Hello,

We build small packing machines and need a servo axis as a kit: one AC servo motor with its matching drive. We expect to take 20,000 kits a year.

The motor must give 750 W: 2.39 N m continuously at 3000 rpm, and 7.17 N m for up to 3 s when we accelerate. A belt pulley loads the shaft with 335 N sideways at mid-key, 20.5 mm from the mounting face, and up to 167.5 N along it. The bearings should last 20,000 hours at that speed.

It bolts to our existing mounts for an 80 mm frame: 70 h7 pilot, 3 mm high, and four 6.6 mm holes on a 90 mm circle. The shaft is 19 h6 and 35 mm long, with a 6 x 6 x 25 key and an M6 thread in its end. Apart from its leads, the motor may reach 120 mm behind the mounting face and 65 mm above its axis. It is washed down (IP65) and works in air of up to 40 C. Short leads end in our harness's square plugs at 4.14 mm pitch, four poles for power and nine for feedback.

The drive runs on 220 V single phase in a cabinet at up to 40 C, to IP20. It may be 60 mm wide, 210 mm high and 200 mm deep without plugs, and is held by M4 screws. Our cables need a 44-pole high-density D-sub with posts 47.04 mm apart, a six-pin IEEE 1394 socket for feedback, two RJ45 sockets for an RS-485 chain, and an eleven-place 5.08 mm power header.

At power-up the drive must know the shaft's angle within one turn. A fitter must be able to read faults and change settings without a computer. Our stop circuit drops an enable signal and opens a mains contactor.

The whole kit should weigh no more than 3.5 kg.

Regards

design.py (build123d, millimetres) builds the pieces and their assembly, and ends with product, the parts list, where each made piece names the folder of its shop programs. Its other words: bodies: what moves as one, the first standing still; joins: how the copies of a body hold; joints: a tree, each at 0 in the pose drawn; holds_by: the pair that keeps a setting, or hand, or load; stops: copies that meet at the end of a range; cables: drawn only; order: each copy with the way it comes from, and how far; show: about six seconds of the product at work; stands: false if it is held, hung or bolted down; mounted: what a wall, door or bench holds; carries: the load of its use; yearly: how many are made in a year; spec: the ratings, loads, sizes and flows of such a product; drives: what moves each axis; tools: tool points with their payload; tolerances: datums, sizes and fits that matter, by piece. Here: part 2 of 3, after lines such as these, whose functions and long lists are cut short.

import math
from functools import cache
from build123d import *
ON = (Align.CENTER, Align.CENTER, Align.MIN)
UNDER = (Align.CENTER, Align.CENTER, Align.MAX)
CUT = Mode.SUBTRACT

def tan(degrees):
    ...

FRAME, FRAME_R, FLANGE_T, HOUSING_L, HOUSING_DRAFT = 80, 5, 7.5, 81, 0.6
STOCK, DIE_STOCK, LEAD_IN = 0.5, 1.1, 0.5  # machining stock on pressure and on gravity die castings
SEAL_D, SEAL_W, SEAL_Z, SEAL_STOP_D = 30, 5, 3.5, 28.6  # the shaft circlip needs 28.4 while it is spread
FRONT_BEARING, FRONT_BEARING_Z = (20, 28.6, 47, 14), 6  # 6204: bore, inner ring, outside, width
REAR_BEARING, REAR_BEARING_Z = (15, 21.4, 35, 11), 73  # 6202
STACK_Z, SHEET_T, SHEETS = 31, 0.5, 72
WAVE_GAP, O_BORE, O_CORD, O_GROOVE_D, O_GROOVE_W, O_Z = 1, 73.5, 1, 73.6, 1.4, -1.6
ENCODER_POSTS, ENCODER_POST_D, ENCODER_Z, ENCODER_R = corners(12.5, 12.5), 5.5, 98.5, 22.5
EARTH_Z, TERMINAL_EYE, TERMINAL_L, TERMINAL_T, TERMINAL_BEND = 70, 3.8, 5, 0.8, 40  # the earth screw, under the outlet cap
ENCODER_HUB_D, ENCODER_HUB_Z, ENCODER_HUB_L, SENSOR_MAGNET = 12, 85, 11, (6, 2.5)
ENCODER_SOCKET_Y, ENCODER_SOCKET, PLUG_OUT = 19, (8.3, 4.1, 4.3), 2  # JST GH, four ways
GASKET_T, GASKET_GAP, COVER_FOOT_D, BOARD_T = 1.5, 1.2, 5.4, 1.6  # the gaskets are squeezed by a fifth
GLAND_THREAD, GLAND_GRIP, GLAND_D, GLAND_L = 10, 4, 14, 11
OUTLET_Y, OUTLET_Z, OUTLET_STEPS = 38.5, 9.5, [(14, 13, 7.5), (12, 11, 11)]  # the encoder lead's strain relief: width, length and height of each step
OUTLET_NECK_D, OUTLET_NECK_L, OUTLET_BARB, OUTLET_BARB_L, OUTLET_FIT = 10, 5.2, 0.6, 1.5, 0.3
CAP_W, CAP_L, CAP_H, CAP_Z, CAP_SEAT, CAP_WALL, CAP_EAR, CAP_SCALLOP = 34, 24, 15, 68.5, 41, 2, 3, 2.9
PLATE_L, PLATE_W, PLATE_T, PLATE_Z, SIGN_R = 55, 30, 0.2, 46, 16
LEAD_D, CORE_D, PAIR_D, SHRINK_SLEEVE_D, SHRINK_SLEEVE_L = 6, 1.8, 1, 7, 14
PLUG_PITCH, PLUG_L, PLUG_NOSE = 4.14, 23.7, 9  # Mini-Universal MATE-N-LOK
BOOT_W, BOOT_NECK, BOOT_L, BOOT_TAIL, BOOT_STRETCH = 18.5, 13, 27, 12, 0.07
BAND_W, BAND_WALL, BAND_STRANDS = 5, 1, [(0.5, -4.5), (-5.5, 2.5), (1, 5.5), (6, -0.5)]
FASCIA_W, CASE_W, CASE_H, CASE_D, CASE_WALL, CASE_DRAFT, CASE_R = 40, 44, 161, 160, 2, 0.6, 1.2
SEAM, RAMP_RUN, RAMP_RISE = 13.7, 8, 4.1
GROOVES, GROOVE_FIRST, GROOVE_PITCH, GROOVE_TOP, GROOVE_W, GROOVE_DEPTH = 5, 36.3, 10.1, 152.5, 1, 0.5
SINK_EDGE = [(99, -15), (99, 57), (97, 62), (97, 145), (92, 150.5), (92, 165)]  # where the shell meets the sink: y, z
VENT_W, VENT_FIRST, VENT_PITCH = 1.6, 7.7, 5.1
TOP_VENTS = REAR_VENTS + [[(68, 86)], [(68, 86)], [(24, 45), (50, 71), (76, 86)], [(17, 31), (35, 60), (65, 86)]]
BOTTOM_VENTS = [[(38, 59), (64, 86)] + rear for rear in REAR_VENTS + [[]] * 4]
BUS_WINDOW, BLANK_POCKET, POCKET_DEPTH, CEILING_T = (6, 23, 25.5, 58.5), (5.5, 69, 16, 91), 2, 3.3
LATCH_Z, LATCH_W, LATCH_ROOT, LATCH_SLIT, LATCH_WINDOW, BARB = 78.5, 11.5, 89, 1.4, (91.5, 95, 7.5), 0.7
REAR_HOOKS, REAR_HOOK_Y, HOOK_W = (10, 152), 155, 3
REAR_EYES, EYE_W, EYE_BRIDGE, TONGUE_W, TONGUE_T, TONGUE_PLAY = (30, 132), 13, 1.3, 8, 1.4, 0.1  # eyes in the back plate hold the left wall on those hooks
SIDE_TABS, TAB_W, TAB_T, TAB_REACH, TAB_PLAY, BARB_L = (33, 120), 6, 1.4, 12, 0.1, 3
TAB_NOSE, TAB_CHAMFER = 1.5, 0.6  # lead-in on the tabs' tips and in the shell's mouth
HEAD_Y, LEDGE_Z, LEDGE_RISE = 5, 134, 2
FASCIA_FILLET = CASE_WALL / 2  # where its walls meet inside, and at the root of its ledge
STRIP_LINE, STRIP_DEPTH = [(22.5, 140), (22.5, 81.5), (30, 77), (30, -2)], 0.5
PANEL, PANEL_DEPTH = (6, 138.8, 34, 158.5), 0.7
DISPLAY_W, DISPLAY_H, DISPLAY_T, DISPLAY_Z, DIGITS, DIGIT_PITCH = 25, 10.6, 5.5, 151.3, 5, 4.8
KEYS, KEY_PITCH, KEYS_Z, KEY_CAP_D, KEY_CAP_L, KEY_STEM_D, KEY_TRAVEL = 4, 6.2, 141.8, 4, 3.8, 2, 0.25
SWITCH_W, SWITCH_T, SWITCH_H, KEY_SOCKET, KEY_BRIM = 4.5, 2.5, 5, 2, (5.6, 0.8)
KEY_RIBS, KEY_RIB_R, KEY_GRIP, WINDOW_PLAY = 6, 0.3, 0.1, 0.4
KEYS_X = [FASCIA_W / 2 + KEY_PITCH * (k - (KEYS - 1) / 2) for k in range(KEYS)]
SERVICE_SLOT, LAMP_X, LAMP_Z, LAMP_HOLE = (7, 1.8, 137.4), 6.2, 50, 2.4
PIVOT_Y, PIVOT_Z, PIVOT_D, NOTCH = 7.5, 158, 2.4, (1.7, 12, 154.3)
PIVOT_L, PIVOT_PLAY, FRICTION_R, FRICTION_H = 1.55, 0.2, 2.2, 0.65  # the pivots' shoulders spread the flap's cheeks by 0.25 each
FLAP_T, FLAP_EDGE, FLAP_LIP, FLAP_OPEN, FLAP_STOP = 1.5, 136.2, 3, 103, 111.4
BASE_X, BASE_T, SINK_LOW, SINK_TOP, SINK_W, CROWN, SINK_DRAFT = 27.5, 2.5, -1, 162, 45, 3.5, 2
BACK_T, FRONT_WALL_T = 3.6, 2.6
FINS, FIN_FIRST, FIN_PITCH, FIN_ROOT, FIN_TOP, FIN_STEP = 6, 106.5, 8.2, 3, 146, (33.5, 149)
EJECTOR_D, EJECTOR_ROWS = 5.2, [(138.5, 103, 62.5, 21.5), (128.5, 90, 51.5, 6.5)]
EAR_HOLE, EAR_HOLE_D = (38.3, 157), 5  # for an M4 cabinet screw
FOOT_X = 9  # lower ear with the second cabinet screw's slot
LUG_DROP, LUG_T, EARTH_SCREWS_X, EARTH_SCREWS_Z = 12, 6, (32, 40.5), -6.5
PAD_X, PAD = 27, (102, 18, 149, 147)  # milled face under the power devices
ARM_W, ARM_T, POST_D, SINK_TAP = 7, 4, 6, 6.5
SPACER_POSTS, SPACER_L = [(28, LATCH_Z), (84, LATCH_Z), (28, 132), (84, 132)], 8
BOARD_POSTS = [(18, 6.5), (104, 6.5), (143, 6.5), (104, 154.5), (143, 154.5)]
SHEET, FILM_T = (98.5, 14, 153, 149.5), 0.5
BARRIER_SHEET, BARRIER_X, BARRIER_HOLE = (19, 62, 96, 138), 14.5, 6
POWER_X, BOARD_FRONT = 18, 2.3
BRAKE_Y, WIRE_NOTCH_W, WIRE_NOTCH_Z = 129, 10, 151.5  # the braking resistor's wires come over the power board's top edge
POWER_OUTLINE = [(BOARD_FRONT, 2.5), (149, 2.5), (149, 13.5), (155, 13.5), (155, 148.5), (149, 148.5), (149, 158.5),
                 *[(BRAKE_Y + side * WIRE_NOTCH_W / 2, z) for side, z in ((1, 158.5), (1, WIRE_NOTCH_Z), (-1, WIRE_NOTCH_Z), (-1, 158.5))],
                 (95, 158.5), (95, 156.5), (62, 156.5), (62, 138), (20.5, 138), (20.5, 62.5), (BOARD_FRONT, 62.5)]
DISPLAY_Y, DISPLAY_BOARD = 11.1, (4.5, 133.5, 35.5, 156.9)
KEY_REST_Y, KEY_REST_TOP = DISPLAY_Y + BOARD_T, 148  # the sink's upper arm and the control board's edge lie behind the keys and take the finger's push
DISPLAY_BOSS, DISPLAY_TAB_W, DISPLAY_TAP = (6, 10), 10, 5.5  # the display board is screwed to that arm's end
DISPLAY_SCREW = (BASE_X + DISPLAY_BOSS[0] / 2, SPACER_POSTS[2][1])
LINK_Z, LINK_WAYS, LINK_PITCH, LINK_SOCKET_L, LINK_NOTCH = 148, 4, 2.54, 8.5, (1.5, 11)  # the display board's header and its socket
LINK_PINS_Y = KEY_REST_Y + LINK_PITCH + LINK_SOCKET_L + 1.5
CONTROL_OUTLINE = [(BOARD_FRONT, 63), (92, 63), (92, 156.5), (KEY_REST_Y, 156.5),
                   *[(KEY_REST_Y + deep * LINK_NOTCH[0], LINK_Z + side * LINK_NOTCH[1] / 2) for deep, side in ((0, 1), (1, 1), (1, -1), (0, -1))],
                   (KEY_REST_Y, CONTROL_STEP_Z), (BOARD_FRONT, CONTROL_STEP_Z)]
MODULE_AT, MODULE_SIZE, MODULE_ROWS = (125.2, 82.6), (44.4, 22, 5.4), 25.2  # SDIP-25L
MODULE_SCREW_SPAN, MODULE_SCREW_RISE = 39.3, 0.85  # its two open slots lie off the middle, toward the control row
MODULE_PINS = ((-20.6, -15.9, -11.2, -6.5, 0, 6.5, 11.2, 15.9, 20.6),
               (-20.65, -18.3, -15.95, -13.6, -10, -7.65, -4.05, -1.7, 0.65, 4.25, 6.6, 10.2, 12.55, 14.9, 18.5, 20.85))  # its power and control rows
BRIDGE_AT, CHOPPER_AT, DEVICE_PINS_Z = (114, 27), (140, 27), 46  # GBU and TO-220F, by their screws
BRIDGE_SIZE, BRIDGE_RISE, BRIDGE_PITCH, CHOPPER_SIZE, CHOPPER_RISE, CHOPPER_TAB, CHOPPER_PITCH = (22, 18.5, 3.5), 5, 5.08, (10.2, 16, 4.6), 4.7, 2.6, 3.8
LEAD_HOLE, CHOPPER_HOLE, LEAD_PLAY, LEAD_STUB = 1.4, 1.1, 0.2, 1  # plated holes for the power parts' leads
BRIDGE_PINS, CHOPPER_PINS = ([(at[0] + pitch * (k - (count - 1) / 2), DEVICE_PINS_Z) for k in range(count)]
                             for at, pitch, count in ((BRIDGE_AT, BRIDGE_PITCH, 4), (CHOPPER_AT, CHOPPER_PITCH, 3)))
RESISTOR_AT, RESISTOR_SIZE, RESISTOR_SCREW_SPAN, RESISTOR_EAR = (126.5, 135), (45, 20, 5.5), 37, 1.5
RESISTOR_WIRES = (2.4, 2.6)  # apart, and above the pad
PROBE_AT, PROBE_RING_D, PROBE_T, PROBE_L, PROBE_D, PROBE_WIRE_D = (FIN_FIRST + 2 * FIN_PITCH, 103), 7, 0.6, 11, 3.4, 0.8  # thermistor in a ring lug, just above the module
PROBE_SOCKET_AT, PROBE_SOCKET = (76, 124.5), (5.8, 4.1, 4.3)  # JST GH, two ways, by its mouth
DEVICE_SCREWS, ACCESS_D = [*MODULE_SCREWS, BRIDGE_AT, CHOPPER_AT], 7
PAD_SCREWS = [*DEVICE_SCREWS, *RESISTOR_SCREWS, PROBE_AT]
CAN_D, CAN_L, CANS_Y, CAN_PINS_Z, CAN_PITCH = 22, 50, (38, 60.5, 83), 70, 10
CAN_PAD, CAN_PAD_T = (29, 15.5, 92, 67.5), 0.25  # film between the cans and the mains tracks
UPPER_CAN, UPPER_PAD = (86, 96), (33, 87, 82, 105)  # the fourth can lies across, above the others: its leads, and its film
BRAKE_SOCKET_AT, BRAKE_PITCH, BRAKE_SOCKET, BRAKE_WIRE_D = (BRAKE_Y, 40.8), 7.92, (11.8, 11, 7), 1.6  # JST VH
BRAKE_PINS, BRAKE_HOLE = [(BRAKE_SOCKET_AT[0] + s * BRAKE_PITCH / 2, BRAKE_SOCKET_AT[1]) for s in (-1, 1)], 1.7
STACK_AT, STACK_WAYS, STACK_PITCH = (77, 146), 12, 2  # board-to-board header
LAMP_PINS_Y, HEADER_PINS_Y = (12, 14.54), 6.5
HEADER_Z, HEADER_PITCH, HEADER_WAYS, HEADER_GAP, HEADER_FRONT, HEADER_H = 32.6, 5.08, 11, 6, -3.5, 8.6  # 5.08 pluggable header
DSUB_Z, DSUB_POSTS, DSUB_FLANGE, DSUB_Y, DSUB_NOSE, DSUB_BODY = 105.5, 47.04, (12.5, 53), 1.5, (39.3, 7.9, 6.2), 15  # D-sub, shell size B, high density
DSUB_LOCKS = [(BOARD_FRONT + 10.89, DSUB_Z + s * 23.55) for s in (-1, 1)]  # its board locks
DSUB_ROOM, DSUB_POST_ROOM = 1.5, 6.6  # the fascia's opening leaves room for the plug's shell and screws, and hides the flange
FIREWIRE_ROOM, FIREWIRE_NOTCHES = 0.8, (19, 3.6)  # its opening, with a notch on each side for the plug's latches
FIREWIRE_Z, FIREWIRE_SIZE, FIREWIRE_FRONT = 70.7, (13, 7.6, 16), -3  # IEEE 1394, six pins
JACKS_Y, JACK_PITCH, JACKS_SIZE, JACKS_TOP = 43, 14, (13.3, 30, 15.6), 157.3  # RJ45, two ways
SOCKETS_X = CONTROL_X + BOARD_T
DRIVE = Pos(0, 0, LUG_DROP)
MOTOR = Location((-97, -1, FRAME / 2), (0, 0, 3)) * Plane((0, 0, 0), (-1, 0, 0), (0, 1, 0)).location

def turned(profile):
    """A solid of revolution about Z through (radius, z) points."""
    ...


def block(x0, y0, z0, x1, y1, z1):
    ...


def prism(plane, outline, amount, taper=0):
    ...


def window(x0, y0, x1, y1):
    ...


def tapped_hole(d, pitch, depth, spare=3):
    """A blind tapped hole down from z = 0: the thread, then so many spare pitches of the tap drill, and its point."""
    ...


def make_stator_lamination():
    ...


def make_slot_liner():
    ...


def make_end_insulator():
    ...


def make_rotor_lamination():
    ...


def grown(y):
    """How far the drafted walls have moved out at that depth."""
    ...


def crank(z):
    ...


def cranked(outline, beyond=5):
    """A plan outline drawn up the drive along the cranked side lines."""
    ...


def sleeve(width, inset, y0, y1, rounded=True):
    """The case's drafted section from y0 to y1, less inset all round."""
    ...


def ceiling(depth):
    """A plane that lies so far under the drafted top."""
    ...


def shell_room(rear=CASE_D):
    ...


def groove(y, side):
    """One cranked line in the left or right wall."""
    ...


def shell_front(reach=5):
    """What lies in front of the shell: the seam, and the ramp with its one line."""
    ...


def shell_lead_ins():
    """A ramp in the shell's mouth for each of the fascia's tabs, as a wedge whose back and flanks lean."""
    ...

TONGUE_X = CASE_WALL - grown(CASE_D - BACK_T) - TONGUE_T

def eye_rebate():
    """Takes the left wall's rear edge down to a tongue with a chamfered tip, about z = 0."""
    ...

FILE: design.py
def make_shell():
    with BuildPart() as p:
        add(sleeve(CASE_W, 0, SEAM - 1, CASE_D - 0.5))
        add(shell_front(), mode=CUT)
        add(shell_room(), mode=CUT)
        add(prism(Plane.YZ.offset(BASE_X - 0.2), [*SINK_EDGE, (170, 165), (170, -15)], 25), mode=CUT)
        add(block(-5, CASE_D - BACK_T - 0.2, -5, BASE_X, CASE_D, 1), mode=CUT)  # clears the sink's lower ear
        add([*shell_lead_ins(), *[Pos(0, 0, z) * eye_rebate() for z in REAR_EYES]], mode=CUT)
        # five lines on each side
        add([groove(GROOVE_FIRST + k * GROOVE_PITCH, side) for k in range(GROOVES) for side in (-1, 1)], mode=CUT)
        for z, rows in ((CASE_H, TOP_VENTS), (0, BOTTOM_VENTS)):
            with BuildSketch(Plane.XY.offset(z - CASE_WALL - 0.1)):
                for k, row in enumerate(rows):
                    for y0, y1 in row:
                        with Locations((VENT_FIRST + k * VENT_PITCH, (y0 + y1) / 2)):
                            RectangleRounded(VENT_W, y1 - y0, 0.3)
            extrude(amount=2 * (CASE_WALL + 0.1), mode=CUT)
        add(prism(ceiling(-1), window(*BUS_WINDOW), -CEILING_T - 1.5, taper=2), mode=CUT)
        add(prism(ceiling(-1), window(*BLANK_POCKET), -POCKET_DEPTH - 1, taper=2), mode=CUT)
        # the side latch: a tongue between two slits, with a window for the sink's barb
        with BuildSketch(Plane.YZ.offset(CASE_W - 3)):
            for side in (-1, 1):
                with Locations((LATCH_ROOT, LATCH_Z + side * (LATCH_W + LATCH_SLIT) / 2)):
                    Rectangle(10, LATCH_SLIT, align=(Align.MIN, Align.CENTER))
            Polygon(*window(LATCH_WINDOW[0], LATCH_Z - LATCH_WINDOW[2] / 2, LATCH_WINDOW[1], LATCH_Z + LATCH_WINDOW[2] / 2), align=None)
        extrude(amount=6, mode=CUT)
        # windows for the sink's rear hooks and the fascia's tabs
        with BuildSketch(Plane.YZ.offset(-3)):
            with Locations(*[(REAR_HOOK_Y, z) for z in REAR_HOOKS]):
                Rectangle(4.5, HOOK_W + 1, align=(Align.MAX, Align.CENTER))
            with Locations(*[(SEAM + crank(z) + TAB_REACH - BARB_L, z) for z in SIDE_TABS]):
                Rectangle(3.5, TAB_W - 1, align=(Align.MIN, Align.CENTER))
        extrude(amount=5.5, mode=CUT)
    return p.part


def front_profile(back):
    """What lies in front of the fascia's face and its stepped head, that far behind the face."""
    rise = LEDGE_Z - back * 0.7
    root = (HEAD_Y + back, rise + LEDGE_RISE)
    with BuildPart() as p:
        with BuildSketch(Plane.YZ.offset(-5)) as s:
            Polygon((-5, -5), (back, -5), (back, rise), root, (HEAD_Y + back, 170), (-5, 170), align=None)
            fillet(s.vertices().sort_by_distance(root)[0], FASCIA_FILLET + back)
        extrude(amount=55)
    return p.part


def head_windows():
    with BuildSketch() as s:
        with Locations((FASCIA_W / 2, DISPLAY_Z)):
            RectangleRounded(DISPLAY_W + 2 * WINDOW_PLAY, DISPLAY_H + 2 * WINDOW_PLAY, 0.3)
        with Locations(*[(x, KEYS_Z) for x in KEYS_X]):
            Circle(KEY_CAP_D / 2 + WINDOW_PLAY)
    return s.sketch


@cache
def fascia_room():
    with BuildPart() as p:
        add(sleeve(FASCIA_W, CASE_WALL, 0, SEAM + 20, rounded=False))
        add(front_profile(CASE_WALL), mode=CUT)
        for side in (-1, 1):  # wall behind the flap's notches
            edge = [(FASCIA_W / 2 + side * (FASCIA_W / 2 - x), z) for x, z in ((-2, NOTCH[2] - 1.8), (NOTCH[0] + 1.9, NOTCH[2] - 1.8), (NOTCH[0] + 1.9, 165), (-2, 165))]
            add(prism(Plane.XZ, edge, -SEAM - 21, taper=1), mode=CUT)
        sharp = p.edges() - p.faces().sort_by(Axis.Y)[-1].edges() - p.faces().filter_by(GeomType.CYLINDER).edges().filter_by(Axis.X)
        fillet([e for e in sharp if not e.is_interior], FASCIA_FILLET)
        with BuildSketch(Plane.XZ.offset(0.2 - DSUB_Y)):  # pocket for the D-sub's flange
            with Locations((SOCKETS_X + DSUB_FLANGE[0] / 2, DSUB_Z)):
                RectangleRounded(DSUB_FLANGE[0] + 2 * WINDOW_PLAY, DSUB_FLANGE[1] + 2 * WINDOW_PLAY, 1)
        extrude(amount=-CASE_WALL)
        with BuildSketch(Plane.XZ.offset(WINDOW_PLAY - HEAD_Y - CASE_WALL)):  # lead-ins for the display and the keys
            add(head_windows())
        extrude(amount=-WINDOW_PLAY, taper=-45)
    return p.part


def snap_tab(root, catch):
    """A tab that runs along +y inside a wall at z = 0, with a nose that is chamfered outside and on both flanks."""
    end, lean = catch + BARB_L, 1.2
    tip, half = end + TAB_NOSE, TAB_W / 2 - (end - root) * tan(lean)
    with BuildPart() as p:
        add(prism(Plane.XZ.offset(-root), window(-TAB_W / 2, -TAB_PLAY - TAB_T - 0.5, TAB_W / 2, 1), root - tip, taper=lean))
        add(prism(Plane.YZ.offset(-TAB_W), [(end, 2), (end, -TAB_PLAY), (tip, -TAB_PLAY - TAB_CHAMFER), (tip, 2)], 2 * TAB_W), mode=CUT)
        for side in (-1, 1):
            add(prism(Plane.XY.offset(-3), [(side * TAB_W, end), (side * half, end), (side * (half - TAB_CHAMFER), tip), (side * TAB_W, tip)][::side], 5), mode=CUT)
    return p.part


def snap_barb(catch, barb_w, barb_at):
    """Its barb, with the catch at that depth and a lead-in behind it."""
    face, end, inner = catch + 0.05, catch + BARB_L, -TAB_PLAY
    return prism(Plane.YZ.offset(barb_at - barb_w / 2), [(face, inner - 0.5), (face, BARB), (face + 0.55, BARB), (end, inner), (end, inner - 0.5)], barb_w)


def fascia_tabs():
    """Where each tab lies, the depth of its root and of its catch, and its barb."""
    vent, lean = VENT_FIRST + 5 * VENT_PITCH, (CASE_DRAFT, 0, 0)
    tab_x = FASCIA_W - CASE_WALL - TAB_W / 2 - 0.4
    return [(Location((tab_x, 0, CASE_H - CASE_WALL), lean), HEAD_Y + 1, TOP_VENTS[5][0][0], 1, vent - tab_x),
            (Location((tab_x, 0, CASE_WALL), (0, 180, 0)) * Rot(*lean), 1, BOTTOM_VENTS[5][0][0], 1, tab_x - vent),
            *[(Location((CASE_WALL, 0, z), (0, -90, 0)) * Rot(*lean), 1, SEAM + crank(z) + TAB_REACH - BARB_L, TAB_W - 2, 0) for z in SIDE_TABS]]


def make_fascia():
    with BuildPart() as p:
        add(sleeve(FASCIA_W, 0, 0, SEAM + 20))
        add(front_profile(0), mode=CUT)
        add(fascia_room(), mode=CUT)
        behind = cranked(window(-5, SEAM, 50, 60))
        add(behind, mode=CUT)
        shell_wall = behind - sleeve(FASCIA_W, CASE_WALL + TAB_PLAY, 0, 90)
        add([place * snap_tab(root, catch) - shell_wall for place, root, catch, _, _ in fascia_tabs()])
        add([place * snap_barb(*barb) for place, _, *barb in fascia_tabs()])
        add(prism(Plane.XZ.offset(-STRIP_DEPTH), [*STRIP_LINE, (45, -2), (45, 140)], 2), mode=CUT)
        add(prism(Plane.XZ.offset(-HEAD_Y - PANEL_DEPTH), window(*PANEL), 1), mode=CUT)
        with BuildSketch(Plane.XZ):
            with Locations((SOCKETS_X + DSUB_FLANGE[0] / 2, DSUB_Z)):
                add(d_shape(DSUB_NOSE[0] + 2 * DSUB_ROOM, DSUB_NOSE[1] + 2 * DSUB_ROOM, 3))
                SlotCenterToCenter(DSUB_POSTS, DSUB_POST_ROOM, rotation=90)
            with Locations((SOCKETS_X + FIREWIRE_SIZE[0] / 2, FIREWIRE_Z)):
                Polygon(*firewire_shape(-FIREWIRE_ROOM), align=None)
                RectangleRounded(*FIREWIRE_NOTCHES, 0.5)
            with Locations((POWER_X - HEADER_H / 2, HEADER_Z)):
                Rectangle(HEADER_H + 2 * WINDOW_PLAY, HEADER_WAYS * HEADER_PITCH + 2 + 2 * WINDOW_PLAY)
            with Locations((LAMP_X, LAMP_Z)):
                Circle(LAMP_HOLE / 2)
        extrude(amount=-CASE_WALL, mode=CUT)
        with BuildSketch(Plane.XZ.offset(-HEAD_Y)):
            add(head_windows())
            with Locations((FASCIA_W / 2, SERVICE_SLOT[2])):
                Rectangle(*SERVICE_SLOT[:2])
        extrude(amount=CASE_WALL + FASCIA_FILLET, both=True, mode=CUT)
        # the flap's notches, each with its pivot
        for x0, x1 in ((-2, NOTCH[0]), (FASCIA_W - NOTCH[0], FASCIA_W + 2)):
            add(block(x0, 0, NOTCH[2], x1, NOTCH[1], 165), mode=CUT)
        for x, way in ((NOTCH[0], -90), (FASCIA_W - NOTCH[0], 90)):
            r = (PIVOT_D - PIVOT_PLAY) / 2
            pin = turned([(0, 0), (FRICTION_R + 0.4, 0), (FRICTION_R, FRICTION_H), (r, FRICTION_H), (r, PIVOT_L - 0.3), (r - 0.3, PIVOT_L), (0, PIVOT_L)])
            with Locations(Location((x, PIVOT_Y, PIVOT_Z), (0, way, 0))):
                add(pin)
    return p.part


FLAP_INSIDE = FASCIA_W / 2 - FLAP_T + 0.1


@cache
def flap_room():
    front, top, low = -PIVOT_Y, CASE_H - PIVOT_Z, FLAP_EDGE - PIVOT_Z
    with BuildPart() as p:
        add(prism(Plane.XZ.offset(-front - FLAP_T), window(-FLAP_INSIDE, low + FLAP_T, FLAP_INSIDE, top - FLAP_T), -12, taper=-0.6))
        add(prism(Plane.XZ.offset(-front - FLAP_LIP), window(-FLAP_INSIDE - 0.05, low - 1, FLAP_INSIDE + 0.05, top + 1), -12, taper=-0.6))
        add(block(FASCIA_W / 2 - 14, front + FLAP_T, low - 1, FASCIA_W / 2 - 3, 0, low + 3))  # finger notch
    return p.part


def make_flap():
    """Drawn shut, about its pivots' axis."""
    front, top, low = -PIVOT_Y, CASE_H - PIVOT_Z, FLAP_EDGE - PIVOT_Z
    with BuildPart() as p:
        with BuildSketch(Plane.YZ) as s:
            Polygon((front, low), (HEAD_Y - PIVOT_Y, low), (HEAD_Y - PIVOT_Y, -top), (0, -top), (0, top), (front, top), align=None)
            fillet(s.vertices().group_by(Axis.Y)[0].sort_by(Axis.X)[-1], FASCIA_FILLET)  # clears the root of the fascia's ledge
            Circle(top)
            Circle(PIVOT_D / 2, mode=CUT)
        extrude(amount=FASCIA_W / 2, both=True)
        add(flap_room(), mode=CUT)
    return p.part


def make_key_cap():
    with BuildPart() as p:
        Cylinder(KEY_CAP_D / 2, KEY_CAP_L, align=ON)
        draft(p.faces().filter_by(GeomType.CYLINDER), Plane.XY, 1)
        fillet(p.edges().sort_by(Axis.Z)[-1], 0.6)
        Cylinder(KEY_BRIM[0] / 2, KEY_BRIM[1], align=ON)  # keeps it behind the fascia
        with BuildSketch():  # the socket grips the stem with crush ribs
            Circle(KEY_STEM_D / 2 + 0.05)
            with PolarLocations((KEY_STEM_D - KEY_GRIP) / 2 + KEY_RIB_R, KEY_RIBS):
                Circle(KEY_RIB_R, mode=CUT)
        extrude(amount=KEY_SOCKET, mode=CUT)
    return p.part


# ---------------------------------------------------------------- heat sink
BASE = Plane.YZ.offset(BASE_X)
LUG_FACE = Plane((BASE_X, SINK_EDGE[0][0], 0), (1, tan(SINK_DRAFT), 0), (tan(SINK_DRAFT), -1, 0))


@cache
def crown():
    """The sink's side outline: flush with the shell at both ends, fuller between."""
    with BuildPart() as p:
        with BuildSketch(Plane.XZ):
            with BuildLine():
                ThreePointArc((SINK_W, SINK_LOW), (SINK_W + CROWN, CASE_H / 2), (SINK_W, SINK_TOP))
                Polyline((SINK_W, SINK_TOP), (-5, SINK_TOP), (-5, SINK_LOW), (SINK_W, SINK_LOW))
            make_face()
        extrude(amount=-CASE_D - 5)
    return p.part


def fins():
    """The fins, stepped at their upper ends, with their ejector bosses."""
    root, tall, step_x, step_z = BASE_X + BASE_T, SINK_W + CROWN - BASE_X - BASE_T, *FIN_STEP
    rows = [FIN_FIRST + k * FIN_PITCH for k in range(FINS)]
    with BuildPart() as p:
        with BuildSketch(Plane.XZ.offset(-SINK_EDGE[0][0])) as side:
            Polygon((root, 0.5), (SINK_W + 5, 1.5), (SINK_W + 5, FIN_TOP - 0.7), (step_x + 0.3, FIN_TOP), (step_x, step_z), (root, step_z + 0.2), align=None)
            fillet([v for v in side.vertices() if abs(v.X - step_x) < 1], 1.2)
        extrude(amount=SINK_EDGE[0][0] - CASE_D)
        add(crown(), mode=Mode.INTERSECT)
        fillet([e for e in p.edges().filter_by(Axis.Y) if e.center().X > SINK_W - 1], 2)
        with BuildSketch(Plane.YZ.offset(root)):
            with Locations(*[(y, CASE_H / 2) for y in rows]):
                Rectangle(FIN_ROOT, CASE_H + 10)
        add(extrude(amount=tall + 0.5, taper=SINK_DRAFT, mode=Mode.PRIVATE), mode=Mode.INTERSECT)
        bosses = [(y, z, SINK_W - root + CROWN * (1 - (2 * z / CASE_H - 1) ** 2) + 0.3) for k, y in enumerate(rows) for z in EJECTOR_ROWS[k % 2]]
        add([Solid.make_cone(EJECTOR_D / 2, EJECTOR_D / 2 - high * tan(SINK_DRAFT), high, Plane((root, y, z), (0, 1, 0), (1, 0, 0))) for y, z, high in bosses])
    return p.part


def ear_holes():
    """The upper ear's hole and the lower ear's slot, for two M4 cabinet screws, and the eyes for the shell's tongues."""
    with BuildPart() as p:
        with BuildSketch(Plane.XZ.offset(-CASE_D)):
            with Locations(EAR_HOLE):
                Circle(EAR_HOLE_D / 2 + 0.1)
            with Locations((FOOT_X, 1 - LUG_DROP)):
                SlotCenterToCenter(10, EAR_HOLE_D, rotation=90)
        extrude(amount=BACK_T, taper=4)
        with BuildSketch(Plane.XZ.offset(-CASE_D)):
            with Locations(*[(TONGUE_X - TONGUE_PLAY - 0.1, z) for z in REAR_EYES]):
                Rectangle(TONGUE_T + 0.7, TONGUE_W + 1, align=(Align.MIN, Align.CENTER))
        extrude(amount=BACK_T, taper=2)
    return p.part


@cache
def sink_casting():
    edge = [(y, min(max(z, SINK_LOW), SINK_TOP)) for y, z in SINK_EDGE]
    back, left = CASE_D - BACK_T, CASE_WALL - grown(CASE_D - BACK_T) + 0.3
    with BuildPart() as p:
        add(prism(BASE, [*edge, (CASE_D, SINK_TOP), (CASE_D, SINK_LOW)], BASE_T, taper=SINK_DRAFT))
        add(prism(BASE, [*edge, *[(y + FRONT_WALL_T, z) for y, z in edge[::-1]]], SINK_W - BASE_X, taper=SINK_DRAFT))
        with BuildSketch(BASE):  # earth lug
            Polygon(*[(edge[0][0] + y, z) for y, z in ((0, -LUG_DROP), (LUG_T, -LUG_DROP), (LUG_T, SINK_LOW - 1.5), (FRONT_WALL_T - 0.2, SINK_LOW + 2), (0, SINK_LOW + 2))], align=None)
        extrude(amount=SINK_W - BASE_X, taper=SINK_DRAFT)
        fillet(p.edges().filter_by(Axis.Y).filter_by(lambda e: e.center().Z < 1 - LUG_DROP).sort_by(Axis.X)[-1], 4)
        # back plate: its right part is the upper ear, its left part closes the shell and carries the lower ear
        right = prism(BASE, window(back, SINK_LOW, CASE_D + 2, SINK_TOP), SINK_W + CROWN - BASE_X + 0.5, taper=SINK_DRAFT - 0.5) & crown()
        add(right)
        add(prism(BASE, window(back, 1, CASE_D + 2, CASE_H - CASE_WALL + 1.2), left - BASE_X, taper=SINK_DRAFT - 0.5))
        add(prism(BASE, window(back, -LUG_DROP, CASE_D + 2, 3), left - BASE_X, taper=SINK_DRAFT - 0.5))
        for z in REAR_EYES:
            add(prism(Plane.YZ.offset(left), window(back + (BASE_X - left) * tan(SINK_DRAFT - 0.5), z - EYE_W / 2, CASE_D + 2, z + EYE_W / 2),
                      TONGUE_X - TONGUE_PLAY - EYE_BRIDGE - left, taper=SINK_DRAFT - 0.5))
        add(block(-5, CASE_D, -15, 55, CASE_D + 3, 165), mode=CUT)
        add(ear_holes(), mode=CUT)
        # the latch's rib and barb
        wall = CASE_W - CASE_WALL + grown(LATCH_WINDOW[0]) - 0.1
        add(prism(Plane.XY.offset(LATCH_Z - 3.2), [(BASE_X, LATCH_WINDOW[0] - 1), (wall - 0.4, LATCH_WINDOW[0] + 0.3), (wall + BARB + 0.1, LATCH_WINDOW[1] - 1),
                                                   (wall + BARB + 0.1, LATCH_WINDOW[1] - 0.1), (wall - 0.3, LATCH_WINDOW[1]), (wall - 0.3, 98), (BASE_X, 98)], 6.4)
            & prism(BASE, window(80, LATCH_Z - 3.2, 110, LATCH_Z + 3.2), 20, taper=SINK_DRAFT))
        # rear hooks, arms, posts
        for z in REAR_HOOKS:
            tip = CASE_WALL - grown(REAR_HOOK_Y) + 0.1
            add(prism(Plane.XY.offset(z - 3), [(BASE_X, REAR_HOOK_Y - 5), (tip + 0.3, REAR_HOOK_Y - 3.8), (tip - BARB - 0.1, REAR_HOOK_Y - 1),
                                               (tip - BARB - 0.1, REAR_HOOK_Y - 0.1), (tip + 0.3, REAR_HOOK_Y), (tip + 0.3, CASE_D - 1), (BASE_X, CASE_D - 1)], 6)
                & prism(BASE, window(140, z - HOOK_W / 2 - 0.5, 170, z + HOOK_W / 2 + 0.5), -30, taper=SINK_DRAFT))
        with BuildSketch(BASE):
            for y, z in (BOARD_POSTS[0], *SPACER_POSTS[::2]):
                SlotArc(Edge.make_line((y, z), (96.5, z)), ARM_W)
            y, z = SPACER_POSTS[2]
            Polygon(*window(KEY_REST_Y + 1, z - ARM_W / 2, y, z + ARM_W / 2), align=None)
            with Locations((KEY_REST_Y, z - ARM_W / 2)):
                RectangleRounded(ARM_W - 2, KEY_REST_TOP - z + ARM_W / 2, 1.5, align=Align.MIN)
        extrude(amount=ARM_T, taper=5)
        # the display board's seat, which has no draft
        seat = DISPLAY_SCREW[1] - ARM_W / 2, KEY_REST_Y + DISPLAY_BOSS[1], DISPLAY_SCREW[1] + ARM_W / 2
        add(prism(BASE, window(DISPLAY_Y, *seat), DISPLAY_BOSS[0], taper=SINK_DRAFT) & block(BASE_X, KEY_REST_Y, 0, SINK_W, CASE_D, CASE_H))
        with Locations(*[BASE * Pos(*at) for at in BOARD_POSTS + SPACER_POSTS]):
            Cone(POST_D / 2, POST_D / 2 + 0.45, BASE_X - POWER_X - BOARD_T, align=UNDER)
        with Locations(*[BASE * Pos(*at, BASE_T) for at in PAD_SCREWS]):
            Cone(3.2, 2.8, 6.5, align=ON)
        add(prism(BASE, window(*PAD), PAD_X - STOCK - BASE_X, taper=10))
        add(fins())
    return p.part


def make_heat_sink():
    with BuildPart() as p:
        add(sink_casting())
        add(block(PAD_X - 1, PAD[0] - 0.5, PAD[1] - 0.5, PAD_X, PAD[2] + 0.5, PAD[3] + 0.5), mode=CUT)
        tap = tapped_hole(3, 0.5, SINK_TAP)
        with Locations(*[Location((POWER_X + BOARD_T, y, z), (0, -90, 0)) for y, z in BOARD_POSTS + SPACER_POSTS],
                       *[Location((PAD_X, y, z), (0, -90, 0)) for y, z in PAD_SCREWS]):
            add(tap, mode=CUT)
        tap = tapped_hole(2.5, 0.45, DISPLAY_TAP)
        with Locations(Location((DISPLAY_SCREW[0], KEY_REST_Y, DISPLAY_SCREW[1]), (90, 0, 0))):
            add(tap, mode=CUT)
        with Locations(*[LUG_FACE * Pos(x - BASE_X, EARTH_SCREWS_Z) for x in EARTH_SCREWS_X]):
            Cylinder(4 / 2, LUG_T + 1, align=UNDER, mode=CUT)
    return p.part


def make_insulating_sheet():
    """Covers the sink under the power board, with a window for each device."""
    with BuildPart() as p:
        with BuildSketch() as s:
            Polygon(*window(*SHEET), align=None)
            for at, size in ((MODULE_AT, MODULE_SIZE), (RESISTOR_AT, RESISTOR_SIZE), ((PROBE_AT[0], PROBE_AT[1] + (PROBE_L - PROBE_RING_D / 2) / 2), (PROBE_RING_D, PROBE_L + PROBE_RING_D / 2)),
                             ((BRIDGE_AT[0], BRIDGE_AT[1] + BRIDGE_RISE), BRIDGE_SIZE), ((CHOPPER_AT[0], CHOPPER_AT[1] + CHOPPER_RISE), CHOPPER_SIZE)):
                with Locations(at):
                    Rectangle(size[0] + 1, size[1] + 1, mode=CUT)
            fillet(s.vertices(), 0.6)
        extrude(amount=FILM_T)
    return p.part


def make_barrier_sheet():
    """Stands between the power board's live pins and the control board; its holes grip the spacers' corners."""
    with BuildPart() as p:
        with BuildSketch() as s:
            Polygon(*window(*BARRIER_SHEET), align=None)
            fillet(s.vertices(), 2)
            with Locations(*SPACER_POSTS):
                Circle(BARRIER_HOLE / 2, mode=CUT)
        extrude(amount=FILM_T)
    return p.part


def make_capacitor_pad(outline=CAN_PAD):
    """Self-adhesive film under the link capacitors."""
    with BuildPart() as p:
        with BuildSketch() as s:
            Polygon(*window(*outline), align=None)
            fillet(s.vertices(), 2)
        extrude(amount=CAN_PAD_T)
    return p.part


# ---------------------------------------------------------------- drive boards (x back, y up)
def board(outline, *holes):
    """Each set of holes is a diameter and its places."""
    with BuildPart() as p:
        with BuildSketch() as s:
            Polygon(*outline, align=None)
            fillet(s.vertices(), 0.7)
            for d, places in holes:
                with Locations(*places):
                    Circle(d / 2, mode=CUT)
        extrude(amount=BOARD_T)
    return p.part


def make_power_board():
    return board(POWER_OUTLINE, (3.2, BOARD_POSTS + SPACER_POSTS), (ACCESS_D, DEVICE_SCREWS), (BRAKE_HOLE, BRAKE_PINS), (LEAD_HOLE, BRIDGE_PINS), (CHOPPER_HOLE, CHOPPER_PINS))


def make_control_board():
    return board(CONTROL_OUTLINE, (3.2, SPACER_POSTS + DSUB_LOCKS))


def make_display_board():
    left, low, right, top = DISPLAY_BOARD
    tab = DISPLAY_SCREW[1] - ARM_W / 2
    return board([(left, low), (right - DISPLAY_TAB_W, low), (right - DISPLAY_TAB_W, tab), (right, tab), (right, top), (left, top)], (2.7, [DISPLAY_SCREW]))


# ---------------------------------------------------------------- standard parts
PAN_HEADS = {2.5: (5, 2.1), 3: (5.6, 2.4), 4: (8, 3.1)}  # ISO 7045
LOCK_WASHER_T = {3: 0.4, 4: 0.5}


def shank(d, length):
    return [(0, -length), (d / 2 - 0.12 * d, -length), (d / 2, 0.12 * d - length), (d / 2, 0)]


def make_pan_screw(d, length):
    across, high = PAN_HEADS[d]
    with BuildPart() as p:
        add(turned([*shank(d, length), (across / 2, 0), (across / 2, 0.45 * high), (0.29 * across, high), (0, high)]))
        with Locations((0, 0, high)):
            with PolarLocations(0, 2, angular_range=180):
                Box(0.5 * across, 0.12 * across, 0.55 * high, align=UNDER, mode=CUT)
    return p.part


def make_lock_washer(d):
    """DIN 6797 A, toothed outside."""
    with BuildPart() as p:
        with BuildSketch():
            Circle(d)
            Circle(d / 2 + 0.1, mode=CUT)
            with PolarLocations(d, 8):
                Rectangle(0.35 * d, 0.2 * d, mode=CUT)
        extrude(amount=LOCK_WASHER_T[d])
    return p.part


def make_case_screw():
    """ISO 4762 M4 x 16."""
    with BuildPart() as p:
        add(turned([*shank(4, 16), (3.5, 0), (3.5, 3.6), (3.15, 4), (0, 4)]))
        with BuildSketch(Plane.XY.offset(4)):
            RegularPolygon(3 / 2, 6, major_radius=False)
        extrude(amount=-2.2, mode=CUT)
    return p.part


def make_spacer():
    with BuildPart() as p:
        with BuildSketch():
            RegularPolygon(5.5 / 2, 6, major_radius=False)
        extrude(amount=SPACER_L)
        add(turned([*shank(3, 6), (0, 0)]))
        with Locations((0, 0, SPACER_L)):
            Hole(3 / 2, 6)
    return p.part


def make_inner_ring(bore, ring, outside, width):
    with BuildPart() as p:
        add(turned(window(bore / 2, 0, ring / 2, width)))
        with Locations((0, 0, width / 2)):
            Torus(ring / 2 + 1.2, 2.03, mode=CUT)  # its raceway
    return p.part


def make_outer_ring(bore, ring, outside, width):
    """With the shields and the row of balls."""
    r = outside / 2
    with BuildPart() as p:
        add(turned([(ring / 2 + 0.3, 0), (r - 0.3, 0), (r, 0.3), (r, width - 0.3), (r - 0.3, width), (ring / 2 + 0.3, width)]))
        with Locations((0, 0, width / 2)):
            Torus(ring / 2 + 1.2, 2)
    return p.part


def make_circlip(groove, band, lug, thick):
    """DIN 471 where band and lug are positive, DIN 472 where they are negative."""
    r = groove / 2
    with BuildPart() as p:
        with BuildSketch():
            Circle(max(r, r + band))
            with Locations(*[(r + lug / 2, side * (abs(lug) / 2 + 1)) for side in (-1, 1)]):
                Circle(abs(lug) / 2 - 0.4)
            if lug > 0:
                Circle(r, mode=CUT)
            else:
                Circle(r + band, mode=CUT)
                with Locations(*[(r + lug / 2, side * (abs(lug) / 2 + 1)) for side in (-1, 1)]):
                    Circle(abs(lug) / 2 - 0.6)
            with Locations(*[(r + lug / 2, side * (abs(lug) / 2 + 1)) for side in (-1, 1)]):
                Circle(0.9, mode=CUT)
            with Locations((r, 0)):
                Rectangle(12, 2, mode=CUT)
        extrude(amount=thick)
    return p.part


def make_wave_washer():
    """It stands 3 high when free and presses with about 60 N; drawn 0.2 higher than its gap"""
    outer, rise, strip = REAR_BEARING[2] / 2 - 0.3, WAVE_GAP - 0.1, 0.3
    with BuildPart() as p:
        with BuildSketch(Plane.XZ):
            crest = [(outer * x, rise * z) for x, z in ((-1.05, 0), (-0.85, 0), (-0.25, 1), (0.25, 1), (0.85, 0), (1.05, 0))]
            Polygon(*crest, *[(x, z + strip) for x, z in crest[::-1]], align=None)
        extrude(amount=outer + 1, both=True)
        add(turned(window(outer - 3, -1, outer, 2)), mode=Mode.INTERSECT)
    return p.part


def make_lip_seal():
    """Its rubber jacket is 0.2 larger than the bore, and its lip 0.4 smaller than the shaft."""
    shaft, r = FRONT_BEARING[0] / 2, SEAL_D / 2 + 0.1
    return turned([(shaft + 0.6, SEAL_W), (r, SEAL_W), (r, 0), (r - 1.2, 0), (r - 1.2, SEAL_W - 1.2), (shaft + 1.6, SEAL_W - 1.2),
                   (shaft + 1.6, 0.4), (shaft + 0.6, 0.4), (shaft - 0.2, 1.4), (shaft + 0.6, 3)])


def make_o_ring():
    with BuildPart() as p:
        Torus((O_BORE + O_CORD) / 2, O_CORD / 2)
    return p.part


def make_sensor_magnet():
    return turned(window(0, 0, SENSOR_MAGNET[0] / 2, SENSOR_MAGNET[1]))


CRIMP = Location((TERMINAL_EYE, 0, 0), (0, -TERMINAL_BEND, 0)) * Pos(TERMINAL_L, 0, 1.6)

def make_ring_terminal():
    """Its barrel is bent up toward the gland."""
    with BuildPart() as p:
        with BuildSketch():
            Circle(2.75)
            Rectangle(TERMINAL_EYE, 2.6, align=(Align.MIN, Align.CENTER))
            Circle(3.2 / 2, mode=CUT)
        extrude(amount=TERMINAL_T)
        add(CRIMP * block(-TERMINAL_L, -1.3, -1.6, 0, 1.3, -1))
        with BuildSketch(Plane(CRIMP * Plane.YZ.location)):
            Circle(1.5)
            Circle(CORE_D / 2, mode=CUT)
        extrude(amount=-3.2)
    return p.part


def make_gland():
    r = GLAND_D / 2
    with BuildPart() as p:
        add(turned([(0, -GLAND_GRIP), (GLAND_THREAD / 2, -GLAND_GRIP), (GLAND_THREAD / 2, 0), (r - 0.6, 0), (r - 0.6, GLAND_L - 3.5), (0, GLAND_L - 3.5)]))
        with BuildSketch():
            with PolarLocations(r - 0.7, 12):
                RectangleRounded(1.4, 1.6, 0.4)
        extrude(amount=GLAND_L - 4)
        with BuildSketch():
            RegularPolygon(5.3, 6, major_radius=False)
        extrude(amount=GLAND_L)
        Hole(LEAD_D / 2)
    return p.part


def make_strain_relief():
    """Moulded on the encoder lead; its neck is squeezed in the cover's hole, and its barb springs out behind the wall."""
    neck, tip = (OUTLET_NECK_D + OUTLET_FIT) / 2, -OUTLET_NECK_L - OUTLET_BARB_L
    with BuildPart() as p:
        for w, length, high in OUTLET_STEPS:
            with BuildSketch():
                RectangleRounded(w, length, 1)
            extrude(amount=high)
        fillet(p.faces().sort_by(Axis.Z)[-1].edges(), 0.8)
        add(turned([(0, 0), (neck, 0), (neck, -OUTLET_NECK_L), (neck + OUTLET_BARB, -OUTLET_NECK_L), (neck - OUTLET_BARB, tip), (0, tip)]))
        Hole(LEAD_D / 2)
    return p.part


def make_plug(ways):
    """A square plug with ways x ways poles at 4.14; its wires enter at z = 0."""
    side = ways * PLUG_PITCH + 1.5
    with BuildPart() as p:
        with BuildSketch():
            RectangleRounded(side, side, 0.8)
        extrude(amount=PLUG_L - PLUG_NOSE)
        with BuildSketch(Plane.XY.offset(PLUG_L - PLUG_NOSE)):
            with GridLocations(PLUG_PITCH, PLUG_PITCH, ways, ways):
                RectangleRounded(3.3, 3.3, 0.8)
        extrude(amount=PLUG_NOSE)
        add(prism(Plane.YZ.offset(-2), [(side / 2 - 0.1, 7), (side / 2 + 1.2, 7), (side / 2 + 1.2, 3), (side / 2 + 2.4, 3), (side / 2 + 2.4, 19), (side / 2 + 0.6, 19),
                                        (side / 2 + 0.6, 17.5), (side / 2 + 1.2, 17), (side / 2 + 1.2, 10), (side / 2 - 0.1, 10)], 4))
        with GridLocations(PLUG_PITCH, PLUG_PITCH, ways, ways):
            Cylinder(1.1, 6, align=ON, mode=CUT)
            with Locations((0, 0, PLUG_L)):
                Cylinder(1.1, 6, align=UNDER, mode=CUT)
    return p.part


def make_boot():
    """Rubber sleeve, stretched over the encoder plug, whose rear face lies at z = 0."""
    side = (3 * PLUG_PITCH + 1.5) / (1 + BOOT_STRETCH)
    with BuildPart() as p:
        for z, w in ((-BOOT_TAIL, BOOT_NECK), (-2, BOOT_W), (BOOT_L - BOOT_TAIL, BOOT_W)):
            with BuildSketch(Plane.XY.offset(z)):
                RectangleRounded(w, w, 1.5)
        loft(ruled=True)
        with BuildSketch():
            RectangleRounded(side, side, 0.8)
        extrude(amount=BOOT_L, mode=CUT)
        add(block(-2.6, 0, 2.5, 2.6, BOOT_W, BOOT_L), mode=CUT)
        Hole(LEAD_D / 2)
    return p.part


def make_band():
    """Stretched round the four strands of the loop."""
    with BuildSketch() as strands:
        Polygon(*BAND_STRANDS, align=None)
    with BuildPart() as p:
        with BuildSketch():
            offset(strands.sketch, amount=LEAD_D / 2 + BAND_WALL)
            offset(strands.sketch, amount=LEAD_D / 2, mode=CUT)
        extrude(amount=BAND_W / 2, both=True)
    return p.part


def make_wire_socket(w, deep, high):
    """A side-entry socket that stands on a board at z = 0, with its mouth at y = 0."""
    with BuildPart() as p:
        add(block(-w / 2, -deep, 0, w / 2, 0, high))
        add(block(0.6 - w / 2, 1.2 - deep, 0.6, w / 2 - 0.6, 0, high - 0.6), mode=CUT)
        add(block(-0.8, 1.2 - deep, high - 0.6, 0.8, 0, high), mode=CUT)
    return p.part


def make_wire_plug(w, deep, high):
    """Its plug, with a key."""
    with BuildPart() as p:
        add(block(0.6 - w / 2, 1.2 - deep, 0.6, w / 2 - 0.6, PLUG_OUT, high - 0.6))
        add(block(-0.7, 1.2 - deep, high - 0.6, 0.7, PLUG_OUT, high))
    return p.part


# ---------------------------------------------------------------- the drive's sockets and display
def d_shape(length, width, radius):
    """The D of a D-sub: long along y, its wide side toward +x, its ends at 10 degrees."""
    with BuildSketch() as s:
        Trapezoid(length, width, 80, rotation=90)
        fillet(s.vertices(), radius)
    return s.sketch


def make_dsub_shell():
    """The flange's front is z = 0; the two 4-40 posts come with it."""
    with BuildPart() as p:
        with BuildSketch():
            RectangleRounded(*DSUB_FLANGE, 1)
        extrude(amount=DSUB_Y - BOARD_FRONT)
        extrude(d_shape(*DSUB_NOSE[:2], 2.5), amount=DSUB_NOSE[2])
        with BuildSketch():
            with GridLocations(1, DSUB_POSTS, 1, 2):
                RegularPolygon(4.75 / 2, 6, major_radius=False)
        extrude(amount=DSUB_NOSE[2] - 0.3)
        extrude(d_shape(DSUB_NOSE[0] - 1, DSUB_NOSE[1] - 1, 2), amount=7, both=True, mode=CUT)
        with Locations((0, 0, DSUB_NOSE[2] - 0.3)):
            with GridLocations(1, DSUB_POSTS, 1, 2):
                Hole(2.85 / 2, 4.5)
    return p.part


def make_dsub_insert():
    rear = DSUB_Y - BOARD_FRONT
    with BuildPart() as p:
        add(block(-DSUB_FLANGE[0] / 2, -DSUB_FLANGE[1] / 2, rear - DSUB_BODY, DSUB_FLANGE[0] / 2, DSUB_FLANGE[1] / 2, rear))
        add(Pos(0, 0, rear) * extrude(d_shape(DSUB_NOSE[0] - 1, DSUB_NOSE[1] - 1, 2), amount=DSUB_NOSE[2] - rear, mode=Mode.PRIVATE))
        with Locations(*[(1.98 * row, 2.29 * (k - 7 + shift), DSUB_NOSE[2]) for row, ways, shift in ((1, 15, 0.25), (0, 15, -0.25), (-1, 14, 0.25)) for k in range(ways)]):
            Hole(0.55, 4)
    return p.part


def firewire_shape(inset):
    w, h = FIREWIRE_SIZE[0] / 2 - inset, FIREWIRE_SIZE[1] / 2 - inset
    return [(w, -h), (w, h), (2.6 - w, h), (-w, h - 2), (-w, 2 - h), (2.6 - w, -h)]


def make_firewire_shell():
    """Its mouth is z = 0."""
    with BuildPart() as p:
        add(prism(Plane.XY, firewire_shape(0), -FIREWIRE_SIZE[2]))
        add(prism(Plane.XY, firewire_shape(0.6), -FIREWIRE_SIZE[2]), mode=CUT)
    return p.part


def make_firewire_insert():
    with BuildPart() as p:
        add(prism(Plane.XY.offset(-FIREWIRE_SIZE[2]), firewire_shape(0.6), FIREWIRE_SIZE[2] - 8))
        add(block(-3, -0.8, -8, 4, 0.8, -1))
    return p.part


def jack_mouths(depth):
    """Two RJ45 mouths, 11.7 wide, with their latches toward -x."""
    with BuildPart() as p:
        with BuildSketch():
            with GridLocations(1, JACK_PITCH, 1, 2):
                for x, w, h in ((1.6, 6.9, 11.7), (-2.6, 1.8, 6.2), (-4, 1.6, 4)):
                    with Locations((x, 0)):
                        Rectangle(w, h)
        extrude(amount=-depth)
    return p.part


def make_jack_shield():
    """Its mouths lie at z = 0."""
    w, length, deep = JACKS_SIZE
    with BuildPart() as p:
        Box(w, length, deep, align=UNDER)
        with Locations((0, 0, -0.3)):
            Box(w - 0.6, length - 0.6, deep, align=UNDER, mode=CUT)
        add(jack_mouths(1), mode=CUT)
    return p.part


def make_jack_insert():
    w, length, deep = JACKS_SIZE
    with BuildPart() as p:
        with Locations((0, 0, -0.3)):
            Box(w - 0.6, length - 0.6, deep - 0.3, align=UNDER)
        add(jack_mouths(13), mode=CUT)
    return p.part


HEADER_PINS_Z = [HEADER_Z + HEADER_PITCH * ((HEADER_WAYS - 1) / 2 - k) for k in range(HEADER_WAYS)]


def make_header():
    """Its mouth is z = 0, the board lies on its +x side; one place has no pin."""
    length, places = HEADER_WAYS * HEADER_PITCH + 2, [z - HEADER_Z for z in HEADER_PINS_Z]
    with BuildPart() as p:
        Box(HEADER_H, length, HEADER_PINS_Y + 2 - HEADER_FRONT, align=UNDER)
        with BuildSketch():
            with Locations((0.4, 0)):
                Rectangle(HEADER_H - 3, length - 2)
            with Locations(*[(-1.9, y) for y in places]):
                Circle(1.6)
            with Locations(*[(HEADER_H / 2, places[k]) for k in (0, 1, -2, -1)]):  # the plug's catches
                Rectangle(2.4, 1.8)
        extrude(amount=-8, mode=CUT)
        with Locations(*[(0.4, y, -8) for k, y in enumerate(places) if k != HEADER_GAP]):
            Box(1, 1, 6.5, align=ON)
    return p.part


def make_display_case():
    with BuildPart() as p:
        Box(DISPLAY_W, DISPLAY_H, DISPLAY_T, align=ON)
        with Locations((0, 0, DISPLAY_T)):
            Box(DISPLAY_W - 0.8, DISPLAY_H - 0.8, 0.1, align=UNDER, mode=CUT)
    return p.part


def make_display_face():
    """The dark mask with seven segments and a point for each digit."""
    w, h, bar, slant = 2.6, 3.1, 0.55, tan(8)
    bars = [window(0.4 - w / 2, y - bar / 2, w / 2 - 0.4, y + bar / 2) for y in (-h, 0, h)]
    bars += [window(x - bar / 2, y + 0.3, x + bar / 2, y + h - 0.3) for x in (-w / 2, w / 2) for y in (-h, 0)]
    with BuildPart() as p:
        with BuildSketch():
            Rectangle(DISPLAY_W - 0.8, DISPLAY_H - 0.8)
            with GridLocations(DIGIT_PITCH, 1, DIGITS, 1):
                for outline in bars:
                    Polygon(*[(x + y * slant - 0.2, y) for x, y in outline], align=None, mode=CUT)
                with Locations((w / 2 + 0.5, -h)):
                    Circle(0.35, mode=CUT)
        extrude(amount=0.1)
    return p.part


def make_switch():
    with BuildPart() as p:
        Box(SWITCH_W, SWITCH_W, SWITCH_T, align=ON)
        with Locations((0, 0, SWITCH_T)):
            Hole(KEY_STEM_D / 2 + 0.03, 1.5 + KEY_TRAVEL)
    return p.part


def make_switch_stem():
    return turned(window(0, SWITCH_T - 1.5, KEY_STEM_D / 2, SWITCH_H))


def make_lamp():
    """A 3 mm lamp with its tip at the origin, pointing to -y, and its leads bent to the power board."""
    reach = POWER_X - LAMP_X
    with BuildPart() as p:
        add(Rot(-90, 0, 0) * turned([(0, 0), (0.8, 0.25), (1.3, 0.75), (1.5, 1.5), (1.5, 4.3), (1.9, 4.3), (1.9, 5.3), (0, 5.3)]))
        for x, y in zip((1, -1), LAMP_PINS_Y):
            run = y - BOARD_FRONT
            add(prism(Plane.XY.offset(-0.25), [(x - 0.25, 5), (x + 0.25, 5), (x + 0.25, run - 0.25), (reach, run - 0.25), (reach, run + 0.25), (x - 0.25, run + 0.25)], 0.5))
            add(block(reach - 0.4, run - 0.5, -0.6, reach, run + 0.5, 0.6))  # its foot on the pad
    return p.part


# ---------------------------------------------------------------- the drive's power parts
# Each lies with its back on z = 0, the sink's pad; its leads reach the power board.
LEAD_REACH = PAD_X - POWER_X - BOARD_T


def bent_lead(x, y0, y1, z, w, reach=LEAD_REACH):
    """A lead that leaves the case at y0 and turns up to the board at y1."""
    way = math.copysign(0.25, y1 - y0)
    return prism(Plane.YZ.offset(x - w / 2), [(y0, z - 0.25), (y1 + way, z - 0.25), (y1 + way, reach), (y1 - way, reach), (y1 - way, z + 0.25), (y0, z + 0.25)], w)


def make_module():
    length, w, _ = MODULE_SIZE
    with BuildPart() as p:
        Box(*MODULE_SIZE, align=ON)
        with BuildSketch():
            with Locations(*[(side * length / 2, MODULE_SCREW_RISE) for side in (-1, 1)]):
                SlotCenterToCenter(length - MODULE_SCREW_SPAN, 3.4)
        extrude(amount=MODULE_SIZE[2], mode=CUT)
        add([bent_lead(x, side * (w / 2 - 1), side * MODULE_ROWS / 2, 3.5, 0.7) for side, row in zip((-1, 1), MODULE_PINS) for x in row])
    return p.part


def make_device(at, size, rise, tab, pins, hole):
    """A flat case with its screw hole on the origin, and a row of leads that pass through the board."""
    w, length, thick = size
    with BuildPart() as p:
        add(block(-w / 2, rise - length / 2, 0, w / 2, rise + length / 2, thick))
        if tab < thick:
            add(block(-w, -length, tab, w, 3.4, thick), mode=CUT)
        Hole(3.4 / 2)
        add([bent_lead(at[0] - y, rise + length / 2 - 1, z - at[1], 2.5, hole - LEAD_PLAY, LEAD_REACH + BOARD_T + LEAD_STUB) for y, z in pins])
    return p.part


def make_resistor():
    length, w, thick = RESISTOR_SIZE
    with BuildPart() as p:
        Box(length, w, RESISTOR_EAR, align=ON)
        Box(RESISTOR_SCREW_SPAN - 7, w, thick, align=ON)
        with GridLocations(RESISTOR_SCREW_SPAN, 1, 2, 1):
            Hole(3.4 / 2)
        with BuildSketch(Plane.XZ):  # where its two wires leave
            with Locations(*[(RESISTOR_AT[0] - BRAKE_Y + side * RESISTOR_WIRES[0] / 2, RESISTOR_WIRES[1]) for side in (-1, 1)]):
                Circle(BRAKE_WIRE_D / 2)
        extrude(amount=-w / 2, mode=CUT)
    return p.part


def make_probe():
    """A thermistor, potted in the barrel of a ring lug; its wires leave along +y."""
    with BuildPart() as p:
        with BuildSketch():
            Circle(PROBE_RING_D / 2)
            Rectangle(PROBE_D - 1, PROBE_L, align=(Align.CENTER, Align.MIN))
            Circle(3.2 / 2, mode=CUT)
        extrude(amount=PROBE_T)
        end = Plane.XZ.offset(-PROBE_L)
        with BuildSketch(end):
            with Locations((0, PROBE_D / 2 + 0.1)):
                Circle(PROBE_D / 2)
        extrude(amount=PROBE_L - PROBE_RING_D / 2 - 1)
        with BuildSketch(end):
            with Locations(*[(side * (PROBE_WIRE_D / 2 + 0.1), PROBE_D / 2 + 0.1) for side in (-1, 1)]):
                Circle(PROBE_WIRE_D / 2)
        extrude(amount=2, mode=CUT)
    return p.part


def make_can():
    """Lies on its pad, with its leads bent down at y = 0 to the board at z = 0."""
    axis = CAN_PAD_T + CAN_D / 2
    with BuildPart() as p:
        with Locations(Location((0, -3.5, axis), (90, 0, 0))):
            Cylinder(CAN_D / 2, CAN_L, align=ON)
        fillet(p.edges().filter_by(GeomType.CIRCLE), 1)
        for x in (-CAN_PITCH / 2, CAN_PITCH / 2):
            add(prism(Plane.YZ.offset(x - 0.5), [(-4, axis + 0.5), (0.5, axis + 0.5), (0.5, 0), (-0.5, 0), (-0.5, axis - 0.5), (-4, axis - 0.5)], 1))
    return p.part


def make_stack_socket():
    with BuildPart() as p:
        Box(STACK_WAYS * STACK_PITCH + 0.4, 2 * STACK_PITCH, SPACER_L - 2, align=ON)
        with Locations((0, 0, SPACER_L - 2)):
            with GridLocations(STACK_PITCH, STACK_PITCH, STACK_WAYS, 2):
                Box(0.5, 0.5, 4.5, align=UNDER, mode=CUT)
    return p.part


def make_stack_header():
    with BuildPart() as p:
        Box(STACK_WAYS * STACK_PITCH, 2 * STACK_PITCH, 2, align=ON)
        with GridLocations(STACK_PITCH, STACK_PITCH, STACK_WAYS, 2):
            Box(0.5, 0.5, 4, align=UNDER)
    return p.part


LINK_PINS = [LINK_PITCH * ((LINK_WAYS - 1) / 2 - k) for k in range(LINK_WAYS)]


def make_link_header():
    """A straight header for surface mounting, on the display board's back at z = 0; its feet lie to each side in turn."""
    with BuildPart() as p:
        Box(LINK_PITCH, LINK_WAYS * LINK_PITCH, LINK_PITCH, align=UNDER)
        for k, y in enumerate(LINK_PINS):
            with Locations((0, y, -LINK_PITCH)):
                Box(0.64, 0.64, 6, align=UNDER)
            with Locations(((-1) ** k * LINK_PITCH / 2, y)):
                Box(LINK_PITCH, 0.64, 0.64, align=UNDER)
    return p.part


def make_link_socket():
    """An angled socket strip: its leads enter the control board at the origin, its mouths face -x."""
    mouth, axis = KEY_REST_Y + LINK_PITCH - LINK_PINS_Y, LINK_PITCH / 2
    with BuildPart() as p:
        add(block(mouth, -LINK_WAYS * LINK_PITCH / 2, 0, mouth + LINK_SOCKET_L, LINK_WAYS * LINK_PITCH / 2, LINK_PITCH))
        for y in LINK_PINS:
            add(prism(Plane.XZ.offset(y - 0.3), [(-2, axis + 0.2), (0.2, axis + 0.2), (0.2, 0), (-0.2, 0), (-0.2, axis - 0.2), (-2, axis - 0.2)], 0.6))
            add(block(mouth, y - 0.32, axis - 0.32, mouth + 6.5, y + 0.32, axis + 0.32), mode=CUT)
    return p.part


# ---------------------------------------------------------------- places
REAR = MOTOR * Pos(0, 0, HOUSING_L)
CAP = MOTOR * Plane((0, CAP_SEAT, CAP_Z), (-1, 0, 0), (0, 1, 0)).location
PLATE = MOTOR * Plane((PLATE_Z * tan(HOUSING_DRAFT) - FRAME / 2, 0, PLATE_Z), (tan(HOUSING_DRAFT), 0, 1), (-1, 0, tan(HOUSING_DRAFT))).location
SIGN = MOTOR * Plane((FRAME / 2 - PLATE_Z * tan(HOUSING_DRAFT), 0, PLATE_Z), (tan(HOUSING_DRAFT), 0, -1), (1, 0, tan(HOUSING_DRAFT))).location
EARTH = MOTOR * Plane((0, CAP_SEAT, EARTH_Z), (0, 0, -1), (0, 1, 0)).location
ENCODER = MOTOR * Location((0, 0, ENCODER_Z + BOARD_T), (0, 180, 0))
ENCODER_MOUTH = ENCODER * Pos(0, ENCODER_SOCKET_Y, BOARD_T)
STACK = [Pos(0, 0, STACK_Z + k * SHEET_T) for k in range(SHEETS)]
EARTH_POINTS = [DRIVE * LUG_FACE.location * Pos(x - BASE_X, EARTH_SCREWS_Z) for x in EARTH_SCREWS_X]


def rightward(x, y=0, z=0):
    """A place in the drive whose z points to the right, with its x to the rear and its y up."""
    return DRIVE * Plane((x, y, z), (0, 1, 0), (1, 0, 0)).location


def leftward(x, y, z):
    return DRIVE * Plane((x, y, z), (0, -1, 0), (-1, 0, 0)).location


def forward(x, y, z):
    return DRIVE * Plane((x, y, z), (1, 0, 0), (0, -1, 0)).location


BRAKE_MOUTH = leftward(POWER_X, BRAKE_SOCKET_AT[0], BRAKE_SOCKET_AT[1] + BRAKE_SOCKET[1] + 2)
PROBE_MOUTH = rightward(POWER_X + BOARD_T, *PROBE_SOCKET_AT) * Rot(0, 0, -90)
CAN_PLACES = [*[rightward(POWER_X + BOARD_T, y, CAN_PINS_Z) for y in CANS_Y], rightward(POWER_X + BOARD_T, *UPPER_CAN) * Rot(0, 0, -90)]

if __name__ == "__main__":
    stator_lamination, rotor_lamination, end_insulator, slot_liner = make_stator_lamination(), make_rotor_lamination(), make_end_insulator(), make_slot_liner()
